**Background**

Schools, offices and public buildings need a surface-mounted door closer with a built-in stop, for the push side of hinged doors. Many of these doors open where no wall or floor stop can be fitted. They are pushed all day and sometimes thrown open. Planned volume is 40,000 a year.

**Goals**

- Shut the door from any angle. With the door nearly shut, the closing force 762 mm from the hinge can be set from 12 N or less to 35 N or more.
- At the weakest setting, opening takes at most 22 N at the same point, before the stop is reached.
- Closing from 90 to 12 degrees can be set to 5 s or more at every power setting. The speed over the last stretch, starting 8 to 15 degrees from shut, is set separately.
- A door thrown open is slowed from 70 to 80 degrees on.
- The closer ends the swing at an angle chosen at fitting, from 85 to 110 degrees, and cushions at least the last 4 degrees.
- The stop holds a 250 N push 1 m from the hinge, and survives a 60 kg door arriving at 2 rad/s.
- One version serves left- and right-hand doors.
- Life: two million openings.

**Constraints**

- Doors are up to 1,070 mm wide and 60 kg. They are drilled for four M6 screws on a 305 x 19 mm pattern, upper row 67 mm below the frame's soffit.
- The hinge pin is 52 mm behind the push face and, for a 105 degree stop, 275 mm from the pattern's centre.
- The soffit is flat, takes M6 screws and reaches 100 mm out from the push face. The space in front of it is free.
- Body on the door: at most 375 x 100 mm, projecting at most 60 mm.
- With the door shut, nothing stands more than 185 mm from the door's face.
- For headroom, nothing hangs more than 140 mm below the soffit.
- Mass: at most 4.5 kg.
- Indoors, 0 to 40 °C.

# The design

**What the door does to the closer**

Three load cases size most of the pieces.

- *Held push at the end of the swing.* 250 N at 1 m is 250 N·m on the door. With the linkage below, the forearm turns 1.11 times as fast as the door there, and the stop touches it about 90 mm from its frame pivot: 250 / 1.11 / 0.09 = 2.5 kN.
- *Thrown door.* A 60 kg door 1.07 m wide has 60 × 1.07² / 3 = 23 kg·m². At 2 rad/s it carries 46 J, far more than a small spring can take. Oil must do much of the braking.
- *Oil pressure.* It is limited to 45 bar. On a 32 mm piston that is 3.6 kN. With 2.4 kN from the springs, on a 9.75 mm pitch radius, the pinion sees 59 N·m. I design for 68 N·m and 50 bar.

**Arms that stay near the door, and a stop they can bear**

1. **Parallel arm.** An ordinary arm stands square to the shut door. With a 308 mm main arm and the pinion 24 mm out, it would reach 332 mm against the 185 allowed. Here both arms lie nearly along the door and the frame pivot sits 136 mm out. The main arm is 308 mm between centres and the forearm 362 mm.

2. **The stop acts on the forearm.** A piston bottoming in the cylinder could end the swing, but the pinion turns 1.24 times as fast as the door there, so the rack would carry 250 / 1.24 / 0.00975 = 21 kN. Against the forearm the same push costs 2.5 kN and bypasses the gear. Mounting the body and the soffit plate nearer to the hinge or farther from it sets the angle; as drawn it is 105 degrees. For smaller angles the body must instead stay at 275 mm and a longer plunger meet the forearm sooner, which keeps opening force, slowing and cushion within their targets. But past 76 degrees the oil can then take only 3.6 kN × 1.8 mm = 6 J before an 85 degree stop, against 3.6 × 5.8 = 21 J before 105. The plunger lengths have to be worked out, and the stop and forearm made for the harder blow.

3. **A short sprung plunger.** It yields 9 mm, about 5 degrees of door. The 47 N/mm spring rises from 140 to 560 N and takes (140 + 560) / 2 × 0.009 = 3.2 J. Then the plunger's skirt meets the barrel's plug, so the coils never carry the dead stop.

4. **Arm sections.** The held push puts 620 N across the forearm's elbow end. At the stop the bar is about 37 x 7.5 mm and sees about 105 MPa. A thrown door may bring 9 kN instead of 2.5, and 105 × 9 / 2.5 = 378 MPa would bend unhardened C45, which yields at about 340, so the forearm is hardened. The main arm is 15 mm wide at the hub and 22 mm at the elbow; 68 N·m gives about 250 MPa beside the hub, so its C45 is hardened.

5. **Soffit plate.** The forearm pivots under a 56 mm boss. The boss rises 5 mm above the plate's top face, which is possible because it lies in front of the soffit's edge. A stud hole and two M6 holes take the stop either way round.

**Power and three speeds in a 54 mm body**

6. **Rack and pinion.** Opening to 105 degrees turns the pinion 138 degrees and moves the piston 23.4 mm. Thirteen teeth of module 1.5 would be undercut, so the profile is shifted by 0.3. The journals are 16 mm, just under the tooth roots, so the hob runs out freely.

7. **Two nested springs.** One spring 30 mm outside, at the same 37 N/mm and similar stress, needs 5.6 mm wire and 18.6 active coils. It closes solid at 115 mm, but only 105 mm is left at full power and full opening. Wires of 5.1 and 3.1 mm fit. They are chrome-silicon, shot-peened and preset, because the outer one reaches about 1,110 MPa.

8. **Adjuster.** A left-hand M10 screw moves the springs' nut 35 mm. The outer spring (28 N/mm) is compressed 4.5 to 39.5 mm and the inner (9 N/mm) 10 to 45 mm, giving 220 to 1,520 N with the door shut. Two cast flats in the housing keep the nut from turning.

9. **Ports timed by the piston.**
   - The head covers the sweep port for the last 10 degrees of closing and opens the latch port for the last 13, so the two speeds are set separately.
   - Two grooves let oil round the rear land. From 71 to 76 degrees of opening the land runs off them, and oil must pass the backcheck needle.
   - A relief valve in each end of the piston opens at 45 bar: 8 N of spring on a 1.5 mm hole.

10. **Piston fit without a ring.** The lands are ground to h5 and the bore is honed to 32 H6. Leakage here limits how slowly the door can close. With 31.975 mm pistons alone the play would be 0.025 to 0.052 mm, and the loosest fits would close in an estimated 3.5 s at 40 °C and full power. So the bores are sorted into three sizes, parted at 32.005 and 32.011 mm, and get pistons of 31.975, 31.980 and 31.986 mm. The play is then at most 32.011 - 31.980 + 0.011 = 0.042 mm. Leakage goes with the cube of the play, and warmth adds 0.007 mm: 3.5 × (0.059 / 0.049)³ = 6.1 s.

11. **Either hand.** The pinion has a square at both ends, so the body can be turned over. The cover has a thinned second notch to break out.

**How the pieces are made at 40,000 a year**

- *Housing:* die-cast A380, then bored, tapped and honed. It needs draft, cored pockets in the base and straight drillings closed with balls. Iron would weigh about 2.7 times as much.
- *Piston:* C45 bar, turned, rack broached through an open window, hardened, ground to one of three sizes.
- *Pinion:* 16MnCr5, turned, squares milled, hobbed, case-hardened, ground.
- *Plugs and caps:* turned from 6061-T6 and free-cutting steel.
- *Needles and relief seats:* turned from brass bar. The needles' V-grooves are milled and their sockets broached.
- *Adjusting screw and nut, plunger, buffer plug, pins:* cold-headed. The pins' tails stay soft for riveting.
- *Arms and soffit plate:* drop-forged C45 with 7 degrees of draft and machining stock on the pivot faces. Both arms are hardened.
- *Stop housing:* investment-cast 42CrMo4, hardened to 32 HRC.
- *Springs:* cold-coiled.
- *Cover:* moulded ABS, 2 mm wall, painted.

*Bought:* HK1612 needle bearings, flanged PTFE-lined bushes, O-rings, balls, spring pins, clip, shim, washer and screws.

**Building it without losing the timing**

1. Drive the port balls into the housing.
2. Fit the check and relief valves in a piston of the bore's size and slide it in.
3. Pass the pinion through, its dotted tooth in the rack's fourth gap.
4. Screw in both caps with bearings and seals.
5. Fit the end plug and needles, and stake the needles' mouths.
6. Load the springs, fill with oil, purge, and close with the spring plug and adjuster. Leave 2.5% of air for expansion.
7. Bush the forearm, rivet it to main arm and soffit plate, and add the stop.
8. On site, screw the body to the door. Wind the pinion about 24 degrees and fit the arm, so that the springs still press when the door is shut. Screw up the plate, set the needles and fit the cover.

**Against the brief**

| Target | Verdict |
|---|---|
| Shuts from any angle | To be tested; the springs press over the whole swing |
| Closing force 12 to 35 N | The 12 N end is met by calculation as drawn: 7 N at 3 degrees open. The 35 N end isn't shown: 44 N before friction leaves 9 N for it, and friction has to be measured before release |
| Opening at most 22 N | About 17 N with the 105 degree stop, to which friction may add 5 N. An estimated 20 to 22 N with a 90 degree stop, also before friction, so no margin and probably missed without the longer plungers; to be tested. Missed with an 85 degree stop: about 25 N |
| 5 s from 90 to 12 degrees | Expected: at 40 °C and full power the loosest fits still allow an estimated 6.1 s |
| Separate last stretch | Met: changeover 13 to 10 degrees from shut, within 8 to 15 |
| Slowing from 70 to 80 degrees | Met as drawn, 71 to 76. Missed when mounted for 85 or 90 degrees: it starts at about 64 or 66 |
| Stop at 85 to 110 degrees | Set by how far from the hinge the body and plate are mounted; 105 drawn. Missed below that, where longer plungers must set it; the ends to be tried |
| Cushion of 4 degrees | Met as drawn: about 5. Missed when mounted for 85 or 90 degrees: an estimated 3 to 4 |
| 250 N held push | Met by calculation as drawn; the stop's tongue bends at 2.5 kN × 10 mm on 26 x 6 mm, about 160 MPa, and the forearm sees 105, where even unhardened C45 bears 340. For other stop angles the force has to be worked out |
| 60 kg at 2 rad/s | To be tested. Of 46 J the oil takes at most 21 and the buffer 3, so it still strikes metal, at an estimated 4 to 9 kN with the 105 degree stop and more at smaller angles. That estimate must be reworked for the 1.07 m door, and for one that still has 2 rad/s at the stop. At 9 kN a 4.5 mm tongue would see about 1,030 MPa and could bend, so it is 6 mm thick, for 160 × 9 / 2.5 = 576 MPa |
| Both hands | Met: the pinion has two squares, the cover a second notch to break out, and the stop fits either way round |
| Two million openings | To be tested; the highly stressed springs are the main risk. At full power the outer one swings between about 700 and 1,110 MPa, which has to be checked against its wire's fatigue limit |
| Door screws | Met: 305 x 19 mm, upper row 126.5 - 59.5 = 67 mm below the soffit |
| Soffit 100 mm deep | Met: farthest frame screw 76 mm from the door's face |
| Body size | Met: 337 mm over the cover screws, 91 high to the pinion's upper end, 54 out, against 375 x 100 x 60 |
| 185 mm from the door | Met: 164 mm |
| 140 mm below the soffit | Met: 126.5 mm |
| 4.5 kg | Estimated 4.0 kg with oil; to be weighed |
| 0 to 40 °C | To be tested, for closing speed above all |

The compact buffer stays an open point. It softens ordinary use, but the oil can't brake the thrown door alone. At 85 degrees the stop itself must take most of the blow. If the reworked force is too much for the stop or forearm, they need thicker sections, or the buffer a longer stroke.

The model that follows still lacks the longer plungers, and a stop and forearm made for the harder blow that comes with them. Both hold up its release, since without them opening force, slowing and cushion miss their targets at 85 degrees.

design.py (build123d, millimetres) builds the pieces and their assembly, and ends with product, the parts list, where each made piece names the folder of its shop programs. Its other words: bodies: what moves as one, the first standing still; joins: how the copies of a body hold; joints: a tree, each at 0 in the pose drawn; holds_by: the pair that keeps a setting, or hand, or load; flexible: thin and springy; stops: copies that meet at the end of a range; loops: pins that close a linkage; couples: gears, screws, belts and cables; followers: pushed along until they touch; springs: their two ends; order: each copy with the way it comes from, and how far; show: about six seconds of the product at work; stands: false if it is held, hung or bolted down; mounted: what a wall, door or bench holds; set: formed after fitting; hosted: borne by the machine named in part_of; part_of: the larger machine; yearly: how many are made in a year; spec: the ratings, loads, sizes and flows of such a product. Part 1 of 2:

FILE: design.py
"""Surface door closer with a rigid parallel arm and a spring stop. The door's face is y = 0."""
import math

from build123d import *


# Cover
COVER_L, COVER_H, COVER_D, COVER_WALL, COVER_DRAFT = 332, 75, 54, 2, 1
COVER_EDGE_R, COVER_END_R = 6, 2.5
COVER_SCREW_Y = -6
RIM_NICKS = (-152, 52, 150)
SMALL_HOLE = (3.5, 3, -8.5)  # diameter, x and y, in the underside
VALVE_MARK = (10, -13.5, 0.3)  # diameter, y and depth of the dents that mark the knock-outs over the sweep and latch needles
KNOCK_OUT_T, KEY_KNOCK_OUT = 1, 8  # the skin that is broken out, and its width over the backcheck needle
NOTCH_W = 38  # clears the upper bearing boss; a knock-out gives the same notch for a door of the other hand

# Linkage, with the door shut
AXIS_Z = 50  # height of the cylinder
PINION_X, PINION_Y = 68, -24
MAIN_L, MAIN_ANGLE = 308, -4
FORE_L, FORE_ANGLE = 362, 14.5
HINGE = (-275, 52, 0)  # the door's hinge pin, which sets the stop's angle
DOOR_OPEN = 105  # dead stop

# Housing
BORE, BORE_Y, BORE_END = 32, -30, 15  # the piston's bore, honed to H6, runs from the valve end to BORE_END
CHAMBER = 31  # round the springs; lower than the bore, so that air runs out of it
TUBE_R, TUBE_END, SKIRT, DIE_DRAFT = 21, 141, 2.5, 1.5
RAIL, PORT_BOSS, VALVE_BOSS, GALLERY_BOSS = 6.7, 6.4, 13, 9.5  # metal round the ports, the needles and the returns behind them
FOOT_END, FOOT_W, FOOT_T, RIB_W, RIB_T = 163.3, 36, 5.5, 9, 9.5  # the cover has 0.7 of room at each end
DOOR_HOLES = (305, 19)
PLUG_SEAT, PLUG_D, PLUG_PITCH, PLUG_L, PLUG_FLANGE = 139.5, 35, 1.5, 11, 38  # M35 x 1.5
PLUG_SPOT, PLUG_TAPPED, PLUG_DRILLED, TIP_TAPPED, TIP_DRILLED = 38.5, 13.5, 16, 7.5, 9
CAP_SEAT, CAP_D, CAP_PITCH, CAP_FLANGE, CAP_TOP, BOSS_D = 27, 28, 1, 34, 30, 36  # M28 x 1
CAP_NOSE, CAP_THREAD_END, CAP_TAPPED, PILOT_PLAY = 11.5, 18, 10.5, 0.04  # both noses fit one cross bore
NECK, MOUTH_PLAY, CORD = 3.5, 0.2, 2  # O-ring glands under the flanges
LEAD_IN, LEAD_ANGLE = 0.9, 30  # at every edge that an O-ring passes
NUT_ROOM, ROOM_FLATS, ROOM_DRAFT = 32.6, 30.6, 0.5  # cast room whose two flats keep the adjusting nut from turning

# Oil passages. The piston's head covers the sweep inlet for the last 10 degrees, and opens the latch outlet for the last 13
GALLERY_Y, GALLERY_Z, GALLERY_D = -11, 15.5, 6.3
PORT_D, PORT_Z, PORT_L, PORT_BALL, BALL_GRIP = 2.5, 13, 24, 3, 0.07
SWEEP_X, LATCH_X = (119.8, 89.7), (124, 111.5)  # inlet and outlet
BACKCHECK_X, BACKCHECK_Y, BACKCHECK_FACE = 22, -8.5, 22
BACKCHECK_IN, BACKCHECK_OUT, OUT_SLOPE = (18.8, -3), 23, 10  # the outlet slants into the upper bypass groove
# Grooves in the bore's crown and floor pass oil round the rear land up to 71 degrees; the upper one gathers the air behind it
BYPASS_X, BYPASS_L, BYPASS_D, BYPASS_Z = 26.4, 26, 25, 6
NEEDLE_D, NEEDLE_PITCH, NEEDLE_MOUTH, NEEDLE_TAPPED = 8, 1, (9, 7.2), 15.6  # M8 x 1 under the O-ring's bore
NEEDLE_SEAT, SEAT_FROM, SEAT_TO, SPOOL_PLAY = 6.4, 23.5, 29, 0.02  # the reamed seat guides and seals the needle's spool
NEEDLE_HEAD, NEEDLE_RING, NEEDLE_THREAD, NEEDLE_L = 3.4, 1.65, 10.3, 24.4  # from the head, which ends the way in
NEEDLE_WAIST, SPOOL_L = 4.5, 4.8  # the oil runs round the waist to the groove
NEEDLE_VEE = (1.6, 4.2)  # depth at the tip and length of the 60 degree groove that meters the oil
NEEDLE_GROOVE, NEEDLE_RELIEF, NEEDLE_KEY = (7.5, 1.5), (6.6, 1.5), (3.05, 2.5)  # O-ring 7.5 x 1, socket for a 3 mm key
NEEDLE_LIFTS = (1.1, 1.5, 1.7)  # turns open: sweep for about 6 s in oil of 100 cSt, latch, backcheck
NEEDLE_TURNS, STAKE = 3, (3, 0.75)  # two staked lugs end the needle's way out, with its O-ring still in the bore

# Rack and pinion
MODULE, TEETH, SHIFT, BACKLASH, GEAR_W = 1.5, 13, 0.3, 0.15, 22
JOURNAL, JOURNAL_END, SEAL_LAND, SEAL_END = 16, 24.3, 15, 29  # a cone leads from the square's corners up to the seal's land
SQUARE, SQUARE_CORNERS, SQUARE_FROM, PINION_END = 11, 14, 30.5, 41
TIMING_MARK = (1.4, 4.3)  # diameter and radius of the dot over the tooth that goes into the rack's fourth gap
BEARING_OD, BEARING_L, BEARING_NEEDLE, BEARING_WALL = 22, 12, 2, 1  # HK1612
SHAFT_RING_Z = 27.2
PISTON_D, WAIST_D, WINDOW = 31.975, 31.4, (-18, 46.5)  # the lands, ground to h5 in three sizes of which this is the smallest, seal by their fit; the window is measured from the pinion
LANDS, END_L = (7, 10), 15  # at the spring and at the head; each end with its spigot
WAIST_LEAD = 2.5  # the waist runs on into the rear land, so that the bypass is open with the piston against the end plug
RACK_GAPS, RACK_STEP, RACK_CORNER, RACK_FILLET, ROOT_R = range(-3, 8), -8.5, 5, 1, 0.5

# In each end of the piston a check valve lets oil out of the window, and a relief valve lets it in at 45 bar
CHECK_BALL, CHECK_HOLE, CHECK_BORE, CHECK_DEPTH, CHECK_PIN, CHECK_PIN_L, CHECK_LIFT = 5, 3, 5.8, 9, 2, 16, 1.5
RELIEF_Y, RELIEF_BORE, RELIEF_DEPTH, RELIEF_HOLE, RELIEF_BALL, RELIEF_LIFT = 5.7, 2.9, 12.5, 1.5, 2.5, 0.6
SEAT_D, SEAT_L, SEAT_GRIP, SEAT_LEAD = 3.5, 3, 0.04, 0.3  # pressed into a reamed hole, cone first
RELIEF_WIRE, RELIEF_OD, RELIEF_COILS, RELIEF_FREE = 0.45, 2.6, 8, 9.2

# Two nested closing springs of opposite hand, 37 N/mm together; the adjuster sets 220 to 1520 N with the door shut, sizes 1 to 5
SPRING_WIRE, SPRING_OD, SPRING_COILS, SPRING_FREE = 5.1, 30, 16, 168
INNER_WIRE, INNER_OD, INNER_COILS, INNER_FREE = 3.1, 19, 25.5, 165.5
SPIGOT_D = 19  # centres the outer spring and seats the inner one
SCREW_D, SCREW_PITCH, SCREW_L = 10, 1.5, 46  # M10 left-hand, so that clockwise adds power
STEM_L, COLLAR_D, COLLAR_T, SHIM_T = 17, 17, 3, 1
NUT_D, NUT_T, NUT_HUB, NUT_L, NUT_TRAVEL = 32.3, 4, 12.5, 11, 35

# Arms
FORGE_DRAFT, FORGE_R = 7, 1.8
MAIN_T, MAIN_W, MAIN_TOP = 7.5, (15, 22), 100
HUB_D, HUB_STRETCH, HUB_BACK, ELBOW_D, ELBOW_T = 23, 5.5, 9, 38, 13
SOCKET, SOCKET_DEPTH, ARM_RECESS = SQUARE + 0.1, 11, (12.5, 4)
FORE_T, FORE_W, EYE_T, EYE_STEP, EYE_D = 7.5, 24, 10, 1.5, (42, 36)
PIN_D, PIN_TAIL, END_PLAY = 14.92, 12, 0.4
BUSH_BORE, BUSH_OD, BUSH_L, BUSH_FLANGE, BUSH_WALL = 15, 17, 9, 23, 1
ELBOW_HEAD, SOFFIT_HEAD, RIVET_HEAD = (29, 3), (36, 3.5), (19, 1.6)

# Soffit plate, from the soffit pin
PLATE_Z, PLATE_T, PLATE_W, PLATE_BACK, PLATE_FRONT = 118.5, 8, 76, 132, 70
PLATE_BOSS_D, PLATE_BOSS_TOP = 56, 131.5
PLATE_NECK, RIVET_RECESS = 42, (22, 3)
PLATE_HOLES = [(side * x, y) for side in (1, -1) for x, y in ((29, 122.5), (19, 107))] + [(0, 60)]

# Spring stop, from the middle of the plate
STOP_Y, STOP_Z, STOP_SCREW_X = 82, 102, 20
BARREL_D, BARREL, BLOCK, TONGUE_T, DIMPLE = 26, (-92, -50), (-63, -29.5), 6, (17, 0.6)
STUD_D, STUD_L, STUD_HOLE = 10, 6, 10.4
PLUNGER_D, PLUNGER_FACE, PLUNGER_HOLE = 18.6, -27, (4, 7)
LIP, BUFFER_THREAD, BUFFER_PITCH, BUFFER_PLUG_L, BUFFER_TRAVEL = 5, 22, 1.5, 11, 9  # M22 x 1.5
BUFFER_WIRE, BUFFER_OD, BUFFER_COILS, BUFFER_FREE, BUFFER_KEY = 3, 16, 8, 46, (6.1, 4)  # from 140 to 560 N; 6 mm key
BUFFER_RELIEF = (22.5, 2)  # the barrel's mouth clears the plain shank under the plug's flange
PLUNGER_BORE, PLUNGER_FLOOR = 16.4, 11  # the buffer spring lies in the plunger


def sin(degrees):
    return math.sin(math.radians(degrees))


def cos(degrees):
    return math.cos(math.radians(degrees))


def tan(degrees):
    return math.tan(math.radians(degrees))


POINT = tan(31)  # height of a drill's point for each mm of radius
PITCH_R = MODULE * TEETH / 2
TIP_R = PITCH_R + MODULE * (1 + SHIFT)
RACK_LINE = PINION_Y - BORE_Y - PITCH_R - MODULE * SHIFT
RACK_X = [PITCH_R * math.radians(MAIN_ANGLE) + k * math.pi * MODULE for k in RACK_GAPS]
PISTON_BACK, PISTON_FACE = WINDOW[0] - LANDS[0], WINDOW[1] + LANDS[1]
PISTON_TAIL, PISTON_NOSE = WINDOW[0] - END_L, WINDOW[1] + END_L
CHECK_SUNK = CHECK_DEPTH + (CHECK_BORE - CHECK_HOLE) / 2 * POINT - math.sqrt(CHECK_BALL ** 2 - CHECK_HOLE ** 2) / 2
CAGE_SUNK = CHECK_SUNK - (CHECK_BALL + CHECK_PIN) / 2 - CHECK_LIFT
RELIEF_SUNK = SEAT_L + math.sqrt(RELIEF_BALL ** 2 - RELIEF_HOLE ** 2) / 2
RELIEF_FLOOR = RELIEF_DEPTH + (RELIEF_BORE - RELIEF_OD) / 2 * POINT
RELIEF_L = RELIEF_FLOOR - RELIEF_SUNK - math.sqrt(RELIEF_BALL ** 2 - (RELIEF_OD - 2 * RELIEF_WIRE) ** 2) / 2
COLLAR_X = PLUG_L - PLUG_SEAT + SHIM_T
NUT_X = COLLAR_X + COLLAR_T + NUT_TRAVEL / 2
NUT_STOP = NUT_X + NUT_T + NUT_TRAVEL / 2
SPRING_L = PINION_X + PISTON_BACK - NUT_X - NUT_T
INNER_L = PINION_X + PISTON_TAIL - NUT_X - NUT_T
NEEDLE_SUNK = NEEDLE_MOUTH[1] - NEEDLE_HEAD  # when shut
CROSS_BORE = CAP_D - CAP_PITCH
RING_W, RING_Z = NECK - LEAD_IN, -(NECK + LEAD_IN) / 2
MAIN_FACE = MAIN_T / 2 + 0.5
MAIN_Z = MAIN_TOP - MAIN_FACE  # parting lines of the forgings
FORE_Z = MAIN_TOP + BUSH_WALL + EYE_STEP + FORE_T / 2
SOFFIT_Z = PLATE_Z + PLATE_T / 2
HUB_FOOT = AXIS_Z + SQUARE_FROM - MAIN_Z
EYE_FOOT = -FORE_T / 2 - EYE_STEP
PIN_L = BUSH_WALL + EYE_T + END_PLAY
PLATE_FOOT = MAIN_TOP + PIN_L - SOFFIT_Z
PLATE_TOP = PLATE_BOSS_TOP - SOFFIT_Z
STOP_TOP = PLATE_Z - STOP_Z
PLUNGER_NOSE = PLUNGER_FACE - BARREL[1] + LIP
BUFFER_X = BARREL[0] + BUFFER_PLUG_L
BUFFER_L = PLUNGER_FACE - PLUNGER_FLOOR - BUFFER_X
ELBOW = Vector(PINION_X + MAIN_L * cos(MAIN_ANGLE), PINION_Y + MAIN_L * sin(MAIN_ANGLE))
PIVOT = ELBOW - Vector(cos(FORE_ANGLE), sin(FORE_ANGLE)) * FORE_L
UP = (Align.CENTER, Align.CENTER, Align.MIN)
DOWN = (Align.CENTER, Align.CENTER, Align.MAX)

# Mouths of the drillings, z pointing out of the metal
NEEDLE_MOUTHS = [Plane((TUBE_END, GALLERY_Y, GALLERY_Z), x_dir=(0, 0, 1), z_dir=(1, 0, 0)),  # sweep
                 Plane((TUBE_END, GALLERY_Y, -GALLERY_Z), x_dir=(0, 0, 1), z_dir=(1, 0, 0)),  # latch
                 Plane((BACKCHECK_X, BACKCHECK_Y, -BACKCHECK_FACE), x_dir=(1, 0, 0), z_dir=(0, 0, -1))]  # backcheck
GALLERY_L = [TUBE_END - SWEEP_X[1] + 0.7, TUBE_END - LATCH_X[1] + 1, BACKCHECK_FACE + PORT_Z + 1.5]
PORT_MOUTHS = [*(Plane((x, 0, z), z_dir=(0, 1, 0)) for x, z in (*((x, PORT_Z) for x in SWEEP_X), *((x, -PORT_Z) for x in LATCH_X), BACKCHECK_IN)),
               Plane((BACKCHECK_OUT, 0, PORT_Z), z_dir=(-sin(OUT_SLOPE), cos(OUT_SLOPE), 0))]
PLUG_SEATS = [Plane((side * PLUG_SEAT, BORE_Y, 0), x_dir=(0, 1, 0), z_dir=(side, 0, 0)) for side in (1, -1)]
CAP_SEATS = [Plane((PINION_X, PINION_Y, side * CAP_SEAT), x_dir=(1, 0, 0), z_dir=(0, 0, side)) for side in (1, -1)]
FOOT_SEATS = [Plane((i * DOOR_HOLES[0] / 2, -FOOT_T, k * DOOR_HOLES[1] / 2), z_dir=(0, -1, 0)) for i in (1, -1) for k in (1, -1)]
FOOT_TIPS = [Plane((side * FOOT_END, COVER_SCREW_Y, 0), z_dir=(side, 0, 0)) for side in (1, -1)]
PISTON_ENDS = [Plane((x, 0, 0), x_dir=(0, 1, 0), z_dir=(side, 0, 0)) for x, side in ((PISTON_NOSE, 1), (PISTON_TAIL, -1))]
RELIEF_MOUTHS = [end.shift_origin(end.origin + (0, RELIEF_Y, 0)) for end in PISTON_ENDS]
CSK_D, M6_CLEAR = 13.44, 6.6  # ISO 10642 M6


def turned(profile):
    """The solid of revolution about z of a list of (radius, z)."""
    with BuildPart() as part:
        with BuildSketch(Plane.XZ):
            Polygon(*profile, align=None)
        revolve(axis=Axis.Z)
    return part.part


def drilling(d, depth):
    """A drilled hole below z = 0, with the drill's point."""
    return turned([(0, 1), (d / 2, 1), (d / 2, -depth), (0, -depth - d / 2 * POINT)])


def countersunk(depth):
    """A hole for an M6 countersunk screw below z = 0."""
    return turned([(0, 0), (CSK_D / 2, 0), (M6_CLEAR / 2, (M6_CLEAR - CSK_D) / 2), (M6_CLEAR / 2, -depth), (0, -depth)])


def groove(d, width, z):
    """What a groove of this root diameter takes from a shaft."""
    return turned([(d / 2, z - width / 2), (d, z - width / 2), (d, z + width / 2), (d / 2, z + width / 2)])


def hex_socket(across, depth):
    """A broached hexagon below z = 0, with its pilot hole."""
    with BuildPart() as socket:
        with BuildSketch():
            RegularPolygon(across / 2, 6, major_radius=False)
        extrude(amount=-depth)
        add(drilling(across, depth + 0.5))
    return socket.part


def lead_in(d):
    """The cone at the mouth of a seal's bore, below z = 0."""
    r = d / 2 + LEAD_IN * tan(LEAD_ANGLE)
    return turned([(0, 0), (r, 0), (d / 2, -LEAD_IN), (0, -LEAD_IN)])


def gland(d, pitch, spot, tapped, drilled):
    """The port for a plug or cap below its seat: spot face, O-ring mouth, thread and tap drill."""
    mouth, core = (d + MOUTH_PLAY) / 2, (d - pitch) / 2
    return lead_in(2 * mouth) + turned([(0, 3), (spot / 2, 3), (spot / 2, 0), (mouth, 0), (mouth, -NECK), (d / 2, -NECK),
                                        (d / 2, -tapped), (core, -tapped), (core, -drilled), (0, -drilled)])


# ---------------------------------------------------------------- housing

def tube_ends():
    """The slab between the tube's two drafted ends."""
    with BuildPart() as slab:
        with BuildSketch(Plane.XZ):
            Rectangle(2 * TUBE_END, 2 * COVER_H)
        extrude(amount=COVER_D, taper=COVER_DRAFT)
    return slab.part


def housing_outside():
    with BuildPart() as body:
        with Locations((0, BORE_Y, 0)):
            Cylinder(TUBE_R, 2 * TUBE_END, rotation=(0, 90, 0))
        with BuildSketch(Plane.XZ):  # plinth
            Rectangle(2 * FOOT_END, FOOT_W)
        extrude(amount=-BORE_Y, taper=COVER_DRAFT)
        for mouth, length in zip(NEEDLE_MOUTHS[:2], GALLERY_L):  # bosses along the sweep and latch galleries
            with Locations(mouth):
                Cylinder(VALVE_BOSS / 2, SEAT_TO - 1, align=DOWN)
            with Locations(mouth.offset(-length)):
                Cylinder(GALLERY_BOSS / 2, length, align=UP)
                Sphere(GALLERY_BOSS / 2, arc_size2=0, align=None)
        add(tube_ends(), mode=Mode.INTERSECT)
        with BuildSketch(Plane.XZ):  # feet
            RectangleRounded(2 * FOOT_END, FOOT_W, 3)
        extrude(amount=FOOT_T, taper=COVER_DRAFT)
        with BuildSketch(Plane.XZ):  # ribs for the cover screws
            Rectangle(2 * FOOT_END, RIB_W)
        extrude(amount=RIB_T, taper=COVER_DRAFT)
        with Locations(*FOOT_SEATS):
            Cone(CSK_D / 2 + 1, CSK_D / 2 + 1.4, RIB_T, align=UP, mode=Mode.SUBTRACT)
        for side in (1, -1):  # bearing bosses
            with BuildSketch(Plane((PINION_X, PINION_Y, 0), z_dir=(0, 0, side))):
                Circle(BOSS_D / 2 + 0.5)
            extrude(amount=CAP_SEAT + 0.5, taper=DIE_DRAFT)
        with BuildSketch(NEEDLE_MOUTHS[2]):  # boss for the backcheck needle
            Circle(VALVE_BOSS / 2)
        extrude(amount=-BACKCHECK_FACE / 3, taper=-2 * DIE_DRAFT)
    return body.part


def housing_pockets():
    """What is cored out of the base between the skirts, the tube and the oil galleries."""
    wide, narrow, needle = FOOT_W / 2 - SKIRT, FOOT_W / 2 - RAIL, GALLERY_Z - VALVE_BOSS / 2
    sweep, latch = SWEEP_X[1] - RAIL / 2, LATCH_X[1] - RAIL / 2
    with BuildPart() as pockets:
        for x0, x1, z0, z1, depth in ((SKIRT - TUBE_END, -100, -wide, wide, 15),
                                      (SKIRT - 100, BACKCHECK_X - VALVE_BOSS / 2, -wide, wide, 15),
                                      (BACKCHECK_X + VALVE_BOSS / 2, sweep, -wide, wide, 15),
                                      (sweep - 10, latch, -wide, narrow, 14),
                                      (latch - 10, TUBE_END - SKIRT, -needle, needle, 12)):
            with BuildSketch(Plane.XZ):
                with Locations(((x0 + x1) / 2, (z0 + z1) / 2)):
                    RectangleRounded(x1 - x0, z1 - z0, 1.5)
            extrude(amount=depth, taper=2 * DIE_DRAFT)
        with Locations((0, BORE_Y, 0)):
            Cylinder(TUBE_R - 1, 2 * TUBE_END, rotation=(0, 90, 0), mode=Mode.SUBTRACT)
        with Locations((PINION_X, PINION_Y, 0)):
            Cylinder(BOSS_D / 2 - 1, 2 * CAP_SEAT, mode=Mode.SUBTRACT)
        with BuildSketch(PORT_MOUTHS[1]):  # round the sweep's outlet
            Circle(PORT_BOSS / 2)
        extrude(amount=-15, taper=-DIE_DRAFT, mode=Mode.SUBTRACT)
    return pockets.part


def nut_room():
    """The cored room in which the adjusting nut slides, with its two flats."""
    shoulder, length = Plane((NUT_STOP, BORE_Y, 0), x_dir=(0, 0, 1), z_dir=(-1, 0, 0)), NUT_STOP + TUBE_END
    with BuildPart() as room:
        with Locations(shoulder):
            Cone(NUT_ROOM / 2, NUT_ROOM / 2 + length * tan(ROOM_DRAFT), length, align=UP)
        with BuildSketch(shoulder):
            with PolarLocations(ROOM_FLATS / 2 + 2, 2):
                Rectangle(4, NUT_ROOM)
        extrude(amount=length, taper=ROOM_DRAFT, mode=Mode.SUBTRACT)
    return room.part

def housing_blank():
    """As machined, before the needles are staked in."""
    with BuildPart() as housing:
        add(housing_outside())
        add([housing_pockets(), nut_room()], mode=Mode.SUBTRACT)
        with Locations(PLUG_SEATS[0]):
            Cylinder(CHAMBER / 2, PLUG_SEAT - NUT_STOP + 0.5, align=DOWN, mode=Mode.SUBTRACT)
            Cylinder(BORE / 2, PLUG_SEAT - BORE_END, align=DOWN, mode=Mode.SUBTRACT)
        with BuildSketch(Plane.YZ.offset(BYPASS_X)):
            with Locations((BORE_Y, BYPASS_Z), (BORE_Y, -BYPASS_Z)):
                Circle(BYPASS_D / 2)
        extrude(amount=BYPASS_L, mode=Mode.SUBTRACT)
        with Locations(*PLUG_SEATS):
            add(gland(PLUG_D, PLUG_PITCH, PLUG_SPOT, PLUG_TAPPED, PLUG_DRILLED), mode=Mode.SUBTRACT)
        with Locations(*CAP_SEATS):
            add(gland(CAP_D, CAP_PITCH, BOSS_D + 2, CAP_TAPPED, CAP_SEAT), mode=Mode.SUBTRACT)
        for mouth, length in zip(NEEDLE_MOUTHS, GALLERY_L):
            with Locations(mouth):
                for d, depth in (NEEDLE_MOUTH, (NEEDLE_D, NEEDLE_TAPPED), (NEEDLE_SEAT, SEAT_TO), (GALLERY_D, length)):
                    Cylinder(d / 2, depth, align=DOWN, mode=Mode.SUBTRACT)
                add([lead_in(NEEDLE_MOUTH[0]), drilling(NEEDLE_D - NEEDLE_PITCH, SEAT_FROM)], mode=Mode.SUBTRACT)
        with Locations(*PORT_MOUTHS):
            add([drilling(PORT_BALL - BALL_GRIP, PORT_BALL), drilling(PORT_D, PORT_L)], mode=Mode.SUBTRACT)
        with Locations(*FOOT_SEATS):
            add(countersunk(FOOT_T), mode=Mode.SUBTRACT)
        with Locations(*FOOT_TIPS):  # M3
            Cylinder(1.5, TIP_TAPPED, align=DOWN, mode=Mode.SUBTRACT)
            add(drilling(2.5, TIP_DRILLED), mode=Mode.SUBTRACT)
    return housing.part


def make_housing():
    wide, thick = STAKE
    with BuildPart() as housing:
        add(housing_blank())
        with BuildSketch(*[mouth.offset(NEEDLE_TURNS - NEEDLE_SUNK) for mouth in NEEDLE_MOUTHS]):
            with PolarLocations(NEEDLE_MOUTH[0] / 2, 2):
                Rectangle(2 * thick, wide)
        extrude(amount=thick)
        with BuildSketch(*NEEDLE_MOUTHS):  # the punch's dents
            with PolarLocations(NEEDLE_MOUTH[0] / 2 + 1, 2):
                Rectangle(thick, wide)
        extrude(amount=-thick, mode=Mode.SUBTRACT)
    return housing.part


# ---------------------------------------------------------------- turned pieces of the body

def neck_r(d):
    """Radius of the neck that carries the O-ring of a plug or cap with this thread."""
    return (d + MOUTH_PLAY) / 2 - 0.8 * CORD


def plug_outline(start, d, length, flange, thick):
    """From the radius at which the thread's chamfer starts to the flange's face; z = 0 is the seat."""
    return [(start, -length), (d / 2, d / 2 - start - length), (d / 2, 0), (flange / 2, 0), (flange / 2, thick - 0.5), (flange / 2 - 0.5, thick)]


def neck(d):
    return groove(2 * neck_r(d), RING_W, RING_Z)


PLUG_T, PLUG_RECESS, TOOL_HOLE, TOOL_DEPTH, TOOL_R = 3, (SPIGOT_D + 2, PISTON_NOSE - PISTON_FACE + 0.5), 3.5, 2, 12.5
CAP_T, CAP_BORE, CAP_FLOOR = CAP_TOP - CAP_SEAT, BEARING_OD - 0.02, JOURNAL_END + 0.2  # seat N6
PILOT_R, PILOT_RELIEF = (CROSS_BORE - PILOT_PLAY) / 2, (26.4, 1.5)
SHAFT_GROOVE, SHAFT_PLAY = (SEAL_LAND + 1.65 * CORD, 2.65), 0.2
STEM_GROOVE, STEM_RING, STEM_KEY = (8.1, 1.7), 5, (5.1, 4)  # O-ring 8 x 1.2, socket for a 5 mm key
CLIP_GROOVE, CLIP_OD, CLIP_Z = (8, 1.05), 16, -SHIM_T - PLUG_L - PLUG_T - 0.7  # DIN 6799
PLUG_OUTLINE = plug_outline(PLUG_D / 2 - PLUG_PITCH, PLUG_D, PLUG_L, PLUG_FLANGE, PLUG_T)
CAP_OUTLINE = [(PILOT_R - 0.3, CAP_NOSE - CAP_SEAT), (PILOT_R, CAP_NOSE - CAP_SEAT + 0.5),
               *plug_outline(PILOT_R, CAP_D, CAP_SEAT - CAP_THREAD_END, CAP_FLANGE, CAP_T)]
CAP_INSIDE = [(CAP_BORE / 2 + 0.6 * tan(15), CAP_NOSE - CAP_SEAT), (CAP_BORE / 2, CAP_NOSE - CAP_SEAT + 0.6),
              (CAP_BORE / 2, CAP_FLOOR - CAP_SEAT), ((SEAL_LAND + SHAFT_PLAY) / 2, CAP_FLOOR - CAP_SEAT)]
INNER_FACE = Plane((0, 0, -PLUG_L), z_dir=(0, 0, -1))


def tool_holes(z):
    """Three holes for a pin wrench."""
    return [Pos(0, 0, z) * place * drilling(TOOL_HOLE, TOOL_DEPTH) for place in PolarLocations(TOOL_R, 3).local_locations]


def make_end_plug():
    with BuildPart() as plug:
        add(turned([(0, -PLUG_L), *PLUG_OUTLINE, (0, PLUG_T)]))
        with Locations(INNER_FACE):  # room for the piston's spigot
            add(drilling(*PLUG_RECESS), mode=Mode.SUBTRACT)
        add([neck(PLUG_D), *tool_holes(PLUG_T)], mode=Mode.SUBTRACT)
    return plug.part


def make_spring_plug():
    with BuildPart() as plug:
        add(turned([(SCREW_D / 2, -PLUG_L), *PLUG_OUTLINE, (SCREW_D / 2, PLUG_T)]))
        with Locations(INNER_FACE):
            add(lead_in(SCREW_D), mode=Mode.SUBTRACT)
        add([neck(PLUG_D), *tool_holes(PLUG_T)], mode=Mode.SUBTRACT)
    return plug.part


def make_bearing_cap():
    with BuildPart() as cap:
        add(turned([*CAP_INSIDE[::-1], *CAP_OUTLINE, (CAP_INSIDE[-1][0], CAP_T)]))
        with Locations((0, 0, SHAFT_RING_Z - CAP_SEAT)):
            Cylinder(SHAFT_GROOVE[0] / 2, SHAFT_GROOVE[1], mode=Mode.SUBTRACT)
        add([neck(CAP_D), groove(*PILOT_RELIEF, CAP_THREAD_END - CAP_SEAT - PILOT_RELIEF[1] / 2), *tool_holes(CAP_T)], mode=Mode.SUBTRACT)
    return cap.part


SPOOL_R, NEEDLE_HEAD_R = (NEEDLE_SEAT - SPOOL_PLAY) / 2, NEEDLE_MOUTH[0] / 2 - 0.05
NEEDLE_OUTLINE = [(SPOOL_R - 0.2, -NEEDLE_L), (SPOOL_R, 0.2 - NEEDLE_L), (SPOOL_R, -NEEDLE_THREAD), (NEEDLE_D / 2 - 0.6, -NEEDLE_THREAD),
                  (NEEDLE_D / 2, 0.6 - NEEDLE_THREAD), (NEEDLE_D / 2, -NEEDLE_HEAD), (NEEDLE_HEAD_R, -NEEDLE_HEAD), (NEEDLE_HEAD_R, 0)]


def make_needle():
    (deep, long), waist = NEEDLE_VEE, NEEDLE_L - SPOOL_L - NEEDLE_THREAD
    with BuildPart() as needle:
        add(turned([(0, -NEEDLE_L), *NEEDLE_OUTLINE, (0, 0)]))
        add([groove(*NEEDLE_GROOVE, -NEEDLE_RING), groove(*NEEDLE_RELIEF, -NEEDLE_HEAD - NEEDLE_RELIEF[1] / 2)], mode=Mode.SUBTRACT)
        add([groove(NEEDLE_WAIST, waist, -NEEDLE_THREAD - waist / 2), hex_socket(*NEEDLE_KEY)], mode=Mode.SUBTRACT)
        with BuildSketch(Plane.XY.offset(-NEEDLE_L)):
            with Locations((0, SPOOL_R - deep)):
                Polygon((0, 0), (2 * deep * tan(30), 2 * deep), (-2 * deep * tan(30), 2 * deep), align=None)
        extrude(amount=1.5 * long, dir=(0, deep, long), mode=Mode.SUBTRACT)
    return needle.part


def screw_outline(thread_d):
    stem = SCREW_D / 2 - 0.05
    return [(0, -STEM_L - SHIM_T), (stem - 0.4, -STEM_L - SHIM_T), (stem, 0.7 - STEM_L - SHIM_T), (stem, 0), (COLLAR_D / 2, 0),
            (COLLAR_D / 2, COLLAR_T), (thread_d / 2, COLLAR_T), (thread_d / 2, COLLAR_T + SCREW_L), (0, COLLAR_T + SCREW_L)]


def make_adjusting_screw():
    with BuildPart() as screw:
        add(turned(screw_outline(SCREW_D)))
        add([groove(*STEM_GROOVE, -STEM_RING), groove(*CLIP_GROOVE, CLIP_Z)], mode=Mode.SUBTRACT)
        with BuildSketch(Plane.XY.offset(-STEM_L - SHIM_T)):
            RegularPolygon(STEM_KEY[0] / 2, 6, major_radius=False)
        extrude(amount=STEM_KEY[1], mode=Mode.SUBTRACT)
    return screw.part


NUT_RELIEF, NUT_FLATS = (11, 2), ROOM_FLATS - 0.25


def make_adjusting_nut():
    with BuildPart() as nut:
        Cylinder(NUT_D / 2, NUT_T, align=UP)
        Cylinder(NUT_HUB / 2, NUT_L, align=UP)
        Cylinder(SCREW_D / 2, NUT_L, align=UP, mode=Mode.SUBTRACT)
        Cylinder(NUT_RELIEF[0] / 2, NUT_RELIEF[1], align=UP, mode=Mode.SUBTRACT)
        Box(NUT_FLATS, NUT_D + 1, NUT_L, align=UP, mode=Mode.INTERSECT)
    return nut.part


def piston_outline(stock=0):
    r, edge = PISTON_D / 2 + stock, 0.5 + stock
    return [(SPIGOT_D / 2, PISTON_TAIL), (SPIGOT_D / 2, PISTON_BACK), (r - edge, PISTON_BACK), (r, PISTON_BACK + edge),
            (r, PISTON_FACE - edge), (r - edge, PISTON_FACE), (SPIGOT_D / 2, PISTON_FACE), (SPIGOT_D / 2, PISTON_NOSE)]


def rack_outline():
    """The tooth gaps as one face, open above the tips."""
    deep = 1.25 * MODULE
    root, mouth = math.pi * MODULE / 4 - deep * tan(20), math.pi * MODULE / 4 + deep * tan(20)
    gaps = [(x + dx, RACK_LINE + dy) for x in RACK_X for dx, dy in ((-mouth, deep), (-root, -deep), (root, -deep), (mouth, deep))]
    with BuildSketch() as outline:
        Polygon(*gaps, (gaps[-1][0], BORE / 4), (gaps[0][0], BORE / 4), align=None)
        fillet(outline.vertices().group_by(Axis.Y)[0], ROOT_R)
    return outline.face()


def make_piston():
    """Along x, with x = 0 at the pinion when the door is shut; the teeth point to +y."""
    middle, length = sum(WINDOW) / 2, WINDOW[1] - WINDOW[0]
    with BuildPart() as steps:  # they clear the caps
        with BuildSketch(Plane.XZ.offset(-RACK_STEP)):
            with Locations(*[(middle, side * (GEAR_W / 2 + 10)) for side in (1, -1)]):
                RectangleRounded(length, 20, RACK_CORNER)
        extrude(amount=-BORE)
        fillet(steps.edges().group_by(Axis.Y)[0], RACK_FILLET)
    gaps = rack_outline()
    with BuildPart() as piston:
        add(Rot(0, 90, 0) * turned([(0, PISTON_TAIL), *piston_outline(), (0, PISTON_NOSE)]))
        roots = [e for e in piston.edges().filter_by(GeomType.CIRCLE) if e.radius <= SPIGOT_D / 2 + 0.01]
        fillet(ShapeList(roots).sort_by(Axis.X)[1:-1], 0.5)
        with BuildSketch():
            with Locations((middle, RACK_LINE + MODULE + BORE / 2)):
                RectangleRounded(length, BORE, RACK_FILLET)
            add(gaps)
        extrude(amount=BORE, both=True, mode=Mode.SUBTRACT)
        add(steps.part, mode=Mode.SUBTRACT)
        add(Rot(0, 90, 0) * groove(WAIST_D, length + WAIST_LEAD, middle - WAIST_LEAD / 2), mode=Mode.SUBTRACT)
        with Locations(*PISTON_ENDS):  # check valves
            add([drilling(CHECK_BORE, CHECK_DEPTH), drilling(CHECK_HOLE, END_L + 1)], mode=Mode.SUBTRACT)
            with Locations((0, 0, -CAGE_SUNK)):
                Cylinder(CHECK_PIN / 2, SPIGOT_D, rotation=(90, 0, 0), mode=Mode.SUBTRACT)
        with Locations(*RELIEF_MOUTHS):  # relief valves
            add([drilling(SEAT_D, SEAT_L), drilling(RELIEF_BORE, RELIEF_DEPTH), drilling(RELIEF_HOLE, END_L + 1)], mode=Mode.SUBTRACT)
    return piston.part


SEAT_R = (SEAT_D + SEAT_GRIP) / 2
SEAT_NOSE = [(SEAT_R - SEAT_LEAD * tan(15), 0), (SEAT_R, SEAT_LEAD)]


def make_relief_seat():
    return turned([(RELIEF_HOLE / 2, 0), *SEAT_NOSE, (SEAT_R, SEAT_L), (RELIEF_HOLE / 2, SEAT_L)])


def pinion_outline(stock=0):
    """One half, from the end to the teeth."""
    end, land, journal = SQUARE_CORNERS / 2, SEAL_LAND / 2 + stock, JOURNAL / 2 + stock
    cone = (SQUARE_FROM - SEAL_END) / (SEAL_LAND / 2 - end)
    return [(end - 0.5, PINION_END), (end, PINION_END - 0.5), (end, SQUARE_FROM), (land, SEAL_END - stock * cone), (land, JOURNAL_END),
            (journal, JOURNAL_END), (journal, GEAR_W / 2), (TIP_R, GEAR_W / 2)]


PINION_TAPPED, PINION_DRILLED = 12, 15  # M6


def make_pinion():
    base, root = PITCH_R * cos(20), PITCH_R - MODULE * (1.25 - SHIFT)
    thick = MODULE * (math.pi / 2 + 2 * SHIFT * tan(20)) - BACKLASH

    def flank(r):
        lean = math.acos(min(base / r, 1))
        angle = thick / 2 / PITCH_R + tan(20) - math.radians(20) - math.tan(lean) + lean
        return r * math.cos(angle), r * math.sin(angle)

    upper = [flank(base + (TIP_R - base) * k / 4) for k in range(5)]
    with BuildSketch() as tooth:
        with BuildLine():
            Spline(*upper)
            Polyline(upper[0], flank(root - 0.5), (root - 0.5, 0))
            Line(upper[-1], (TIP_R, 0))
            mirror(about=Plane.XZ)
        make_face()
    with BuildPart() as pinion:
        add(turned([(0, PINION_END), *pinion_outline()[:-1], (0, GEAR_W / 2)]))
        with BuildSketch(Plane.XY.offset(SQUARE_FROM)):
            Circle(JOURNAL)
            Rectangle(SQUARE, SQUARE, mode=Mode.SUBTRACT)
        extrude(amount=PINION_END, mode=Mode.SUBTRACT)
        with Locations((0, 0, PINION_END)):
            Cylinder(3, PINION_TAPPED, align=DOWN, mode=Mode.SUBTRACT)
            add(drilling(5, PINION_DRILLED), mode=Mode.SUBTRACT)
            with Locations((TIMING_MARK[1], 0)):
                Cone(0, TIMING_MARK[0] / 2, TIMING_MARK[0] / 2, align=DOWN, mode=Mode.SUBTRACT)
        mirror(about=Plane.XY)
        with BuildSketch():
            Circle(root)
            with PolarLocations(0, TEETH):
                add(tooth.sketch)
        extrude(amount=GEAR_W / 2, both=True)
    return pinion.part


def make_spring(wire, outer, length):
    return turned([(outer / 2 - wire, 0), (outer / 2, 0), (outer / 2, length), (outer / 2 - wire, length)])


# ---------------------------------------------------------------- cover

VALVE_Z = [AXIS_Z - COVER_H / 2 + side * GALLERY_Z for side in (1, -1)]


def cover_form(inset):
    """The cover's outside, or with an inset the room in it."""
    with BuildPart() as form:
        with BuildSketch(Plane.XZ):
            Rectangle(COVER_L - 2 * inset, COVER_H - 2 * inset)
        extrude(amount=COVER_D - inset, taper=COVER_DRAFT)
        fillet(form.edges().filter_by(Axis.X).group_by(Axis.Y)[0], COVER_EDGE_R - inset)
        fillet([e for e in form.edges() if abs(e.center().X) > COVER_L / 3 and e.center().Y < -1], COVER_END_R - inset)
    return form.part


def rim_slots(*slots):
    """Through a wall and open toward the door; each is (x, z) on the rim, the wall's outward way, width and depth."""
    with BuildPart() as cut:
        for (x, z), way, width, depth in slots:
            with BuildSketch(Plane((x, 0, z), x_dir=(0, -1, 0), z_dir=way)):
                with Locations((depth, 0)):
                    Circle(width / 2)
                with Locations((-5, 0)):
                    Circle(width / 2 + (depth + 5) * sin(COVER_DRAFT))
                make_hull()
            extrude(amount=2 * COVER_WALL, both=True)
    return cut.part


def cover_notches():
    """For the pinion, for the two screws, and nicks to prise the rim."""
    return rim_slots(((PINION_X, COVER_H / 2), (0, 0, 1), NOTCH_W, -PINION_Y),
                     *(((s * COVER_L / 2, AXIS_Z - COVER_H / 2), (s, 0, 0), 3.2, -COVER_SCREW_Y) for s in (1, -1)),
                     *(((x, -COVER_H / 2), (0, 0, -1), 4, -0.8) for x in RIM_NICKS))


def inner_knock_outs():
    """Thinned from inside: the pinion's notch for the other hand, and the key's way to each needle for either"""
    d, y, _ = VALVE_MARK
    slots = rim_slots(((-PINION_X, COVER_H / 2), (0, 0, 1), NOTCH_W, -PINION_Y),
                      *(((-s * BACKCHECK_X, s * COVER_H / 2), (0, 0, s), KEY_KNOCK_OUT, -BACKCHECK_Y) for s in (1, -1)),
                      *(((s * COVER_L / 2, z), (s, 0, 0), d, -y) for s in (1, -1) for z in VALVE_Z))
    return slots & cover_form(KNOCK_OUT_T)


def valve_marks(side, height):
    """Two shallow round dents in the outside of one end."""
    d, y, deep = VALVE_MARK
    floor = COVER_L / 2 + y * tan(COVER_DRAFT) - deep
    dent = turned([(0, 0), (d / 2 - 0.5, 0), (d / 2, 0.5), (d / 2 + height * tan(COVER_DRAFT), height), (0, height)])
    return [Plane((side * floor, y, z), z_dir=(side, 0, 0)) * dent for z in VALVE_Z]


def make_cover():
    d, x, y = SMALL_HOLE
    cuts = [cover_form(COVER_WALL), cover_notches(), inner_knock_outs(), *valve_marks(1, COVER_WALL), *valve_marks(-1, COVER_WALL)]
    with BuildPart() as cover:
        add(cover_form(0))
        add(cuts, mode=Mode.SUBTRACT)
        with Locations((x, y, -COVER_H / 2)):
            Cylinder(d / 2, 4 * COVER_WALL, mode=Mode.SUBTRACT)
    return cover.part


# ---------------------------------------------------------------- forgings; z = 0 is the parting line

def drafted(outline, height, edge=FORGE_R):
    """An outline drawn up or down from the parting line, with draft and a round edge."""
    with BuildPart() as half:
        add(extrude(outline, amount=abs(height), dir=(0, 0, 1), taper=FORGE_DRAFT, mode=Mode.PRIVATE))
        fillet(half.faces().sort_by(Axis.Z)[-1].edges(), edge)
    return half.part if height > 0 else half.part.mirror(Plane.XY)

def boss(x, d, low, high):
    """A round forged boss through the parting line."""
    with BuildPart() as part:
        add(turned([(0, low), (d / 2 + low * tan(FORGE_DRAFT), low), (d / 2, 0), (d / 2 - high * tan(FORGE_DRAFT), high), (0, high)]))
        fillet([e for e in part.edges().filter_by(GeomType.CIRCLE) if abs(e.center().Z) > 1], FORGE_R)
    return Pos(x, 0, 0) * part.part


def main_parting():
    """All that lies under the main arm's parting line, which steps down to the foot of the hub."""
    low = HUB_FOOT - 1
    with BuildPart() as under:
        with BuildSketch(Plane.XZ):
            Polygon((-50, -50), (MAIN_L + 50, -50), (MAIN_L + 50, 0), (HUB_BACK - low * tan(FORGE_DRAFT), 0), (HUB_BACK, low), (-50, low), align=None)
        extrude(amount=50, both=True)
    return under.part


def main_forging():
    """With 1 mm of stock under the hub and on the elbow's top."""
    with BuildSketch() as bar:
        Polygon((0, -MAIN_W[0] / 2), (MAIN_L, -MAIN_W[1] / 2), (MAIN_L, MAIN_W[1] / 2), (0, MAIN_W[0] / 2), align=None)
    with BuildPart() as arm:
        with BuildSketch(Plane.XY.offset(HUB_FOOT - 1)):
            SlotCenterPoint((HUB_STRETCH / 2, 0), (0, 0), HUB_D)
        extrude(amount=MAIN_T / 2 - HUB_FOOT + 1, taper=FORGE_DRAFT)
        fillet(arm.faces().sort_by(Axis.Z)[-1].edges(), FORGE_R)
        add(main_parting(), mode=Mode.SUBTRACT)
        add([drafted(bar.sketch, MAIN_T / 2), drafted(bar.sketch, -MAIN_T / 2), boss(MAIN_L, ELBOW_D, MAIN_FACE - ELBOW_T, MAIN_FACE + 1)])
    return arm.part


def make_main_arm():
    with BuildPart() as arm:
        add(main_forging())
        split(bisect_by=Plane.XY.offset(HUB_FOOT), keep=Keep.TOP)
        split(bisect_by=Plane.XY.offset(MAIN_FACE), keep=Keep.BOTTOM)
        with Locations((MAIN_L, 0, 0)):
            Cylinder(PIN_TAIL / 2, 3 * ELBOW_T, mode=Mode.SUBTRACT)
        with Locations((0, 0, HUB_FOOT)):  # socket for the pinion
            Box(SOCKET, SOCKET, SOCKET_DEPTH, align=UP, mode=Mode.SUBTRACT)
            Cylinder(SQUARE / 2, SOCKET_DEPTH + 0.5, align=UP, mode=Mode.SUBTRACT)
        with Locations((0, 0, MAIN_T / 2)):  # recess for the arm screw
            CounterBoreHole(M6_CLEAR / 2, ARM_RECESS[0] / 2, ARM_RECESS[1])
    return arm.part


def fore_forging():
    """With 1 mm of stock on both faces of the eyes."""
    with BuildSketch() as bar:
        Polygon((0, 0.2 - EYE_D[0] / 2), (FORE_L, -FORE_W / 2), (FORE_L, FORE_W / 2), (0, EYE_D[0] / 2 - 0.2), align=None)
    with BuildPart() as arm:
        add([drafted(bar.sketch, FORE_T / 2), drafted(bar.sketch, -FORE_T / 2)])
        add([boss(x, d, EYE_FOOT - 1, EYE_FOOT + EYE_T + 1) for x, d in zip((0, FORE_L), EYE_D)])
    return arm.part


def make_forearm():
    with BuildPart() as arm:
        add(fore_forging())
        split(bisect_by=Plane.XY.offset(EYE_FOOT), keep=Keep.TOP)
        split(bisect_by=Plane.XY.offset(EYE_FOOT + EYE_T), keep=Keep.BOTTOM)
        with Locations((0, 0, EYE_FOOT), (FORE_L, 0, EYE_FOOT)):  # seats for the bushes
            Cylinder(BUSH_OD / 2, EYE_T, align=UP, mode=Mode.SUBTRACT)
            Cone(BUSH_OD / 2 + BUSH_WALL, BUSH_OD / 2, BUSH_WALL, align=UP, mode=Mode.SUBTRACT)
    return arm.part


def plate_forging():
    """With 1 mm of stock under the boss."""
    with BuildSketch() as outline:
        half = [(PLATE_NECK / 2, 0), (PLATE_NECK / 2, PLATE_FRONT - 12), (PLATE_W / 2, PLATE_FRONT + 2), (PLATE_W / 2, PLATE_BACK)]
        Polygon(*half, *[(-x, y) for x, y in reversed(half)], align=None)
        fillet(outline.vertices().group_by(Axis.Y)[-1], 5)
        fillet([v for v in outline.vertices() if 1 < v.Y < PLATE_FRONT + 3], 14)
    with BuildPart() as plate:
        r = PLATE_BOSS_D / 2
        add(turned([(0, PLATE_FOOT - 1), (EYE_D[0] / 2 - 2, PLATE_FOOT - 1), (r, 0), (r - PLATE_TOP * tan(FORGE_DRAFT), PLATE_TOP), (0, PLATE_TOP)]))
        fillet([e for e in plate.edges().filter_by(GeomType.CIRCLE) if abs(e.center().Z) > 1], 3)
        add([drafted(outline.sketch, PLATE_T / 2), drafted(outline.sketch, -PLATE_T / 2)])
        fillet([e for e in plate.edges().filter_by(GeomType.CIRCLE) if abs(abs(e.center().Z) - PLATE_T / 2) < 0.01 and r - 6 < e.radius < r], 3)
    return plate.part


def make_soffit_plate():
    with BuildPart() as plate:
        add(plate_forging())
        split(bisect_by=Plane.XY.offset(PLATE_FOOT), keep=Keep.TOP)
        with Locations((0, 0, PLATE_TOP)):
            CounterBoreHole(PIN_TAIL / 2, RIVET_RECESS[0] / 2, RIVET_RECESS[1])
        with Locations(*[Plane((x, y, -PLATE_T / 2), z_dir=(0, 0, -1)) for x, y in PLATE_HOLES]):
            add(countersunk(PLATE_T), mode=Mode.SUBTRACT)
        with Locations((0, STOP_Y)):  # stud and M6 holes take the stop either way round
            Cylinder(STUD_HOLE / 2, PLATE_T, mode=Mode.SUBTRACT)
            with GridLocations(2 * STOP_SCREW_X, 1, 2, 1):
                Cylinder(3, PLATE_T, mode=Mode.SUBTRACT)
    return plate.part


ELBOW_GRIP, SOFFIT_GRIP = ELBOW_T, PLATE_TOP - PLATE_FOOT - RIVET_RECESS[1]


def pin_outline(head):
    """From the head's face to the shoulder; z = 0 is under the head."""
    d, thick = head
    return [(0, -thick), (d / 2 - 1, -thick), (d / 2, 1 - thick), (d / 2, 0), (PIN_D / 2, 0), (PIN_D / 2, PIN_L)]


def make_pin(head, grip):
    end, (d, thick) = PIN_L + grip, RIVET_HEAD
    return turned([*pin_outline(head), (PIN_TAIL / 2, PIN_L), (PIN_TAIL / 2, end), (d / 2, end), (d / 2 - thick, end + thick), (0, end + thick)])


# ---------------------------------------------------------------- spring stop; the barrel lies on the x axis

def stop_casting():
    r = BARREL_D / 2
    with BuildPart() as stop:
        with BuildSketch(Plane.YZ.offset(BLOCK[0])):  # block and hood
            Rectangle(BARREL_D, STOP_TOP, align=(Align.CENTER, Align.MIN))
        extrude(amount=BLOCK[1] - BLOCK[0])
        with BuildSketch(Plane.XZ):
            with Locations((BARREL[1], PLUNGER_D / 2 + 0.7)):
                RectangleRounded(3 * BARREL_D, BARREL_D, 4, align=(Align.MIN, Align.MAX))
        extrude(amount=BARREL_D, both=True, mode=Mode.SUBTRACT)
        with BuildSketch(Plane.YZ.offset(BARREL[0])):
            Circle(r)
        extrude(amount=BARREL[1] - BARREL[0])
        with BuildSketch(Plane.XY.offset(STOP_TOP)):  # tongue
            SlotCenterToCenter(2 * STOP_SCREW_X, BARREL_D)
            Rectangle(-BLOCK[0], BARREL_D, align=(Align.MAX, Align.CENTER))
        extrude(amount=-TONGUE_T)
        with Locations((0, 0, STOP_TOP)):
            Cylinder(STUD_D / 2, STUD_L, align=UP)
        fillet([e for e in stop.edges().filter_by(Axis.Y) if abs(e.center().X - BLOCK[1]) < 0.01 and e.center().Z > STOP_TOP - TONGUE_T - 0.01], 0.4)
    return stop.part


STOP_TAPPED, BUFFER_BORE, LIP_BORE = BUFFER_PLUG_L + 2.5, BUFFER_THREAD - BUFFER_PITCH, PLUNGER_D + 0.2


def make_stop_housing():
    with BuildPart() as stop:
        add(stop_casting())
        with Locations(Plane((BARREL[0], 0, 0), z_dir=(1, 0, 0))):
            Cylinder(BUFFER_RELIEF[0] / 2, BUFFER_RELIEF[1], align=UP, mode=Mode.SUBTRACT)
            Cylinder(BUFFER_THREAD / 2, STOP_TAPPED, align=UP, mode=Mode.SUBTRACT)
            Cylinder(BUFFER_BORE / 2, BARREL[1] - BARREL[0] - LIP, align=UP, mode=Mode.SUBTRACT)
            Cylinder(LIP_BORE / 2, BARREL[1] - BARREL[0] + 4.5, align=UP, mode=Mode.SUBTRACT)
        with Locations(Plane((0, 0, STOP_TOP - TONGUE_T), x_dir=(1, 0, 0), z_dir=(0, 0, -1))):
            Cylinder(DIMPLE[0] / 2, DIMPLE[1], align=DOWN, mode=Mode.SUBTRACT)
            with GridLocations(2 * STOP_SCREW_X, 1, 2, 1):
                add(countersunk(TONGUE_T), mode=Mode.SUBTRACT)
    return stop.part


PLUNGER_SKIRT, PLUNGER_L = BUFFER_BORE - 0.2, PLUNGER_FACE - BUFFER_X - BUFFER_TRAVEL  # the skirt meets the plug at the dead stop
PLUNGER_OUTLINE = [(0, 0), (PLUNGER_D / 2 - 0.6, 0), (PLUNGER_D / 2, -0.6), (PLUNGER_D / 2, -PLUNGER_NOSE), (PLUNGER_SKIRT / 2, -PLUNGER_NOSE),
                   (PLUNGER_SKIRT / 2, -PLUNGER_L), (PLUNGER_BORE / 2, -PLUNGER_L), (PLUNGER_BORE / 2, -PLUNGER_FLOOR), (0, -PLUNGER_FLOOR)]


def make_plunger():
    with BuildPart() as plunger:
        add(turned(PLUNGER_OUTLINE))
        with Locations((0, 0, -PLUNGER_HOLE[1])):
            Cylinder(PLUNGER_HOLE[0] / 2, PLUNGER_D, rotation=(0, 90, 0), mode=Mode.SUBTRACT)
    return plunger.part


BUFFER_FLANGE = 2.5


def buffer_plug_outline(thread_d):
    r = BARREL_D / 2 - 0.2
    return [(0, -BUFFER_PLUG_L), (thread_d / 2, -BUFFER_PLUG_L), (thread_d / 2, 0), (r, 0), (r, BUFFER_FLANGE - 1), (r - 1, BUFFER_FLANGE), (0, BUFFER_FLANGE)]


def make_buffer_plug():
    with BuildPart() as plug:
        add(turned(buffer_plug_outline(BUFFER_THREAD)))
        with BuildSketch(Plane.XY.offset(BUFFER_FLANGE)):
            RegularPolygon(BUFFER_KEY[0] / 2, 6, major_radius=False)
        extrude(amount=-BUFFER_KEY[1], mode=Mode.SUBTRACT)
    return plug.part


# ---------------------------------------------------------------- bought parts

def make_screw(d, length, head, key):
    """head: (radius, z) from the shank to the top."""
    with BuildPart() as screw:
        add(turned([(0, -length), (0.4 * d, -length), (d / 2, 0.1 * d - length), *head, (0, head[-1][1])]))
        with BuildSketch(Plane.XY.offset(head[-1][1])):
            if key:
                RegularPolygon(key / 2, 6, major_radius=False)
            else:
                Rectangle(d, 0.2 * d)
                Rectangle(0.2 * d, d)
        extrude(amount=-0.4 * d, mode=Mode.SUBTRACT)
    return screw.part


def make_countersunk_screw(length):
    return make_screw(6, length, [(3, 3 - CSK_D / 2), (CSK_D / 2, 0)], 4)


def make_ring(bore, cord):
    return Torus((bore + cord) / 2, cord / 2)


def make_washer(bore, outside, thick):
    return make_spring((outside - bore) / 2, outside, thick)


def make_split_ring(bore, outside, thick, gap):
    with BuildPart() as split_ring:
        add(make_washer(bore, outside, thick))
        with Locations(Location((outside / 2, 0, thick / 2), (30, 0, 0))):
            Box(outside / 2, gap, 4 * thick, mode=Mode.SUBTRACT)
    return split_ring.part


def make_clip():
    with BuildPart() as clip:
        with BuildSketch():
            Circle(CLIP_OD / 2)
            Circle(CLIP_GROOVE[0] / 2, mode=Mode.SUBTRACT)
            Rectangle(CLIP_OD, 0.85 * CLIP_GROOVE[0], align=(Align.MIN, Align.CENTER), mode=Mode.SUBTRACT)
        extrude(amount=1)
    return clip.part


def make_bush():
    """The flange seats on z = 0 and the body goes down."""
    with BuildPart() as bush:
        add(turned([(BUSH_BORE / 2, BUSH_WALL), (BUSH_FLANGE / 2, BUSH_WALL), (BUSH_FLANGE / 2, 0), (BUSH_OD / 2, 0),
                    (BUSH_OD / 2, BUSH_WALL - BUSH_L + 0.6), (BUSH_OD / 2 - 0.22, BUSH_WALL - BUSH_L), (BUSH_BORE / 2, BUSH_WALL - BUSH_L)]))
        fillet(bush.edges().filter_by(GeomType.CIRCLE).group_by(Axis.Z)[-1].sort_by(SortBy.RADIUS)[0], 0.9 * BUSH_WALL)
        with Locations((0, -BUSH_FLANGE / 2, 0)):  # the joint of the rolled strip
            Box(0.24, BUSH_FLANGE, 3 * BUSH_L, mode=Mode.SUBTRACT)
    return bush.part
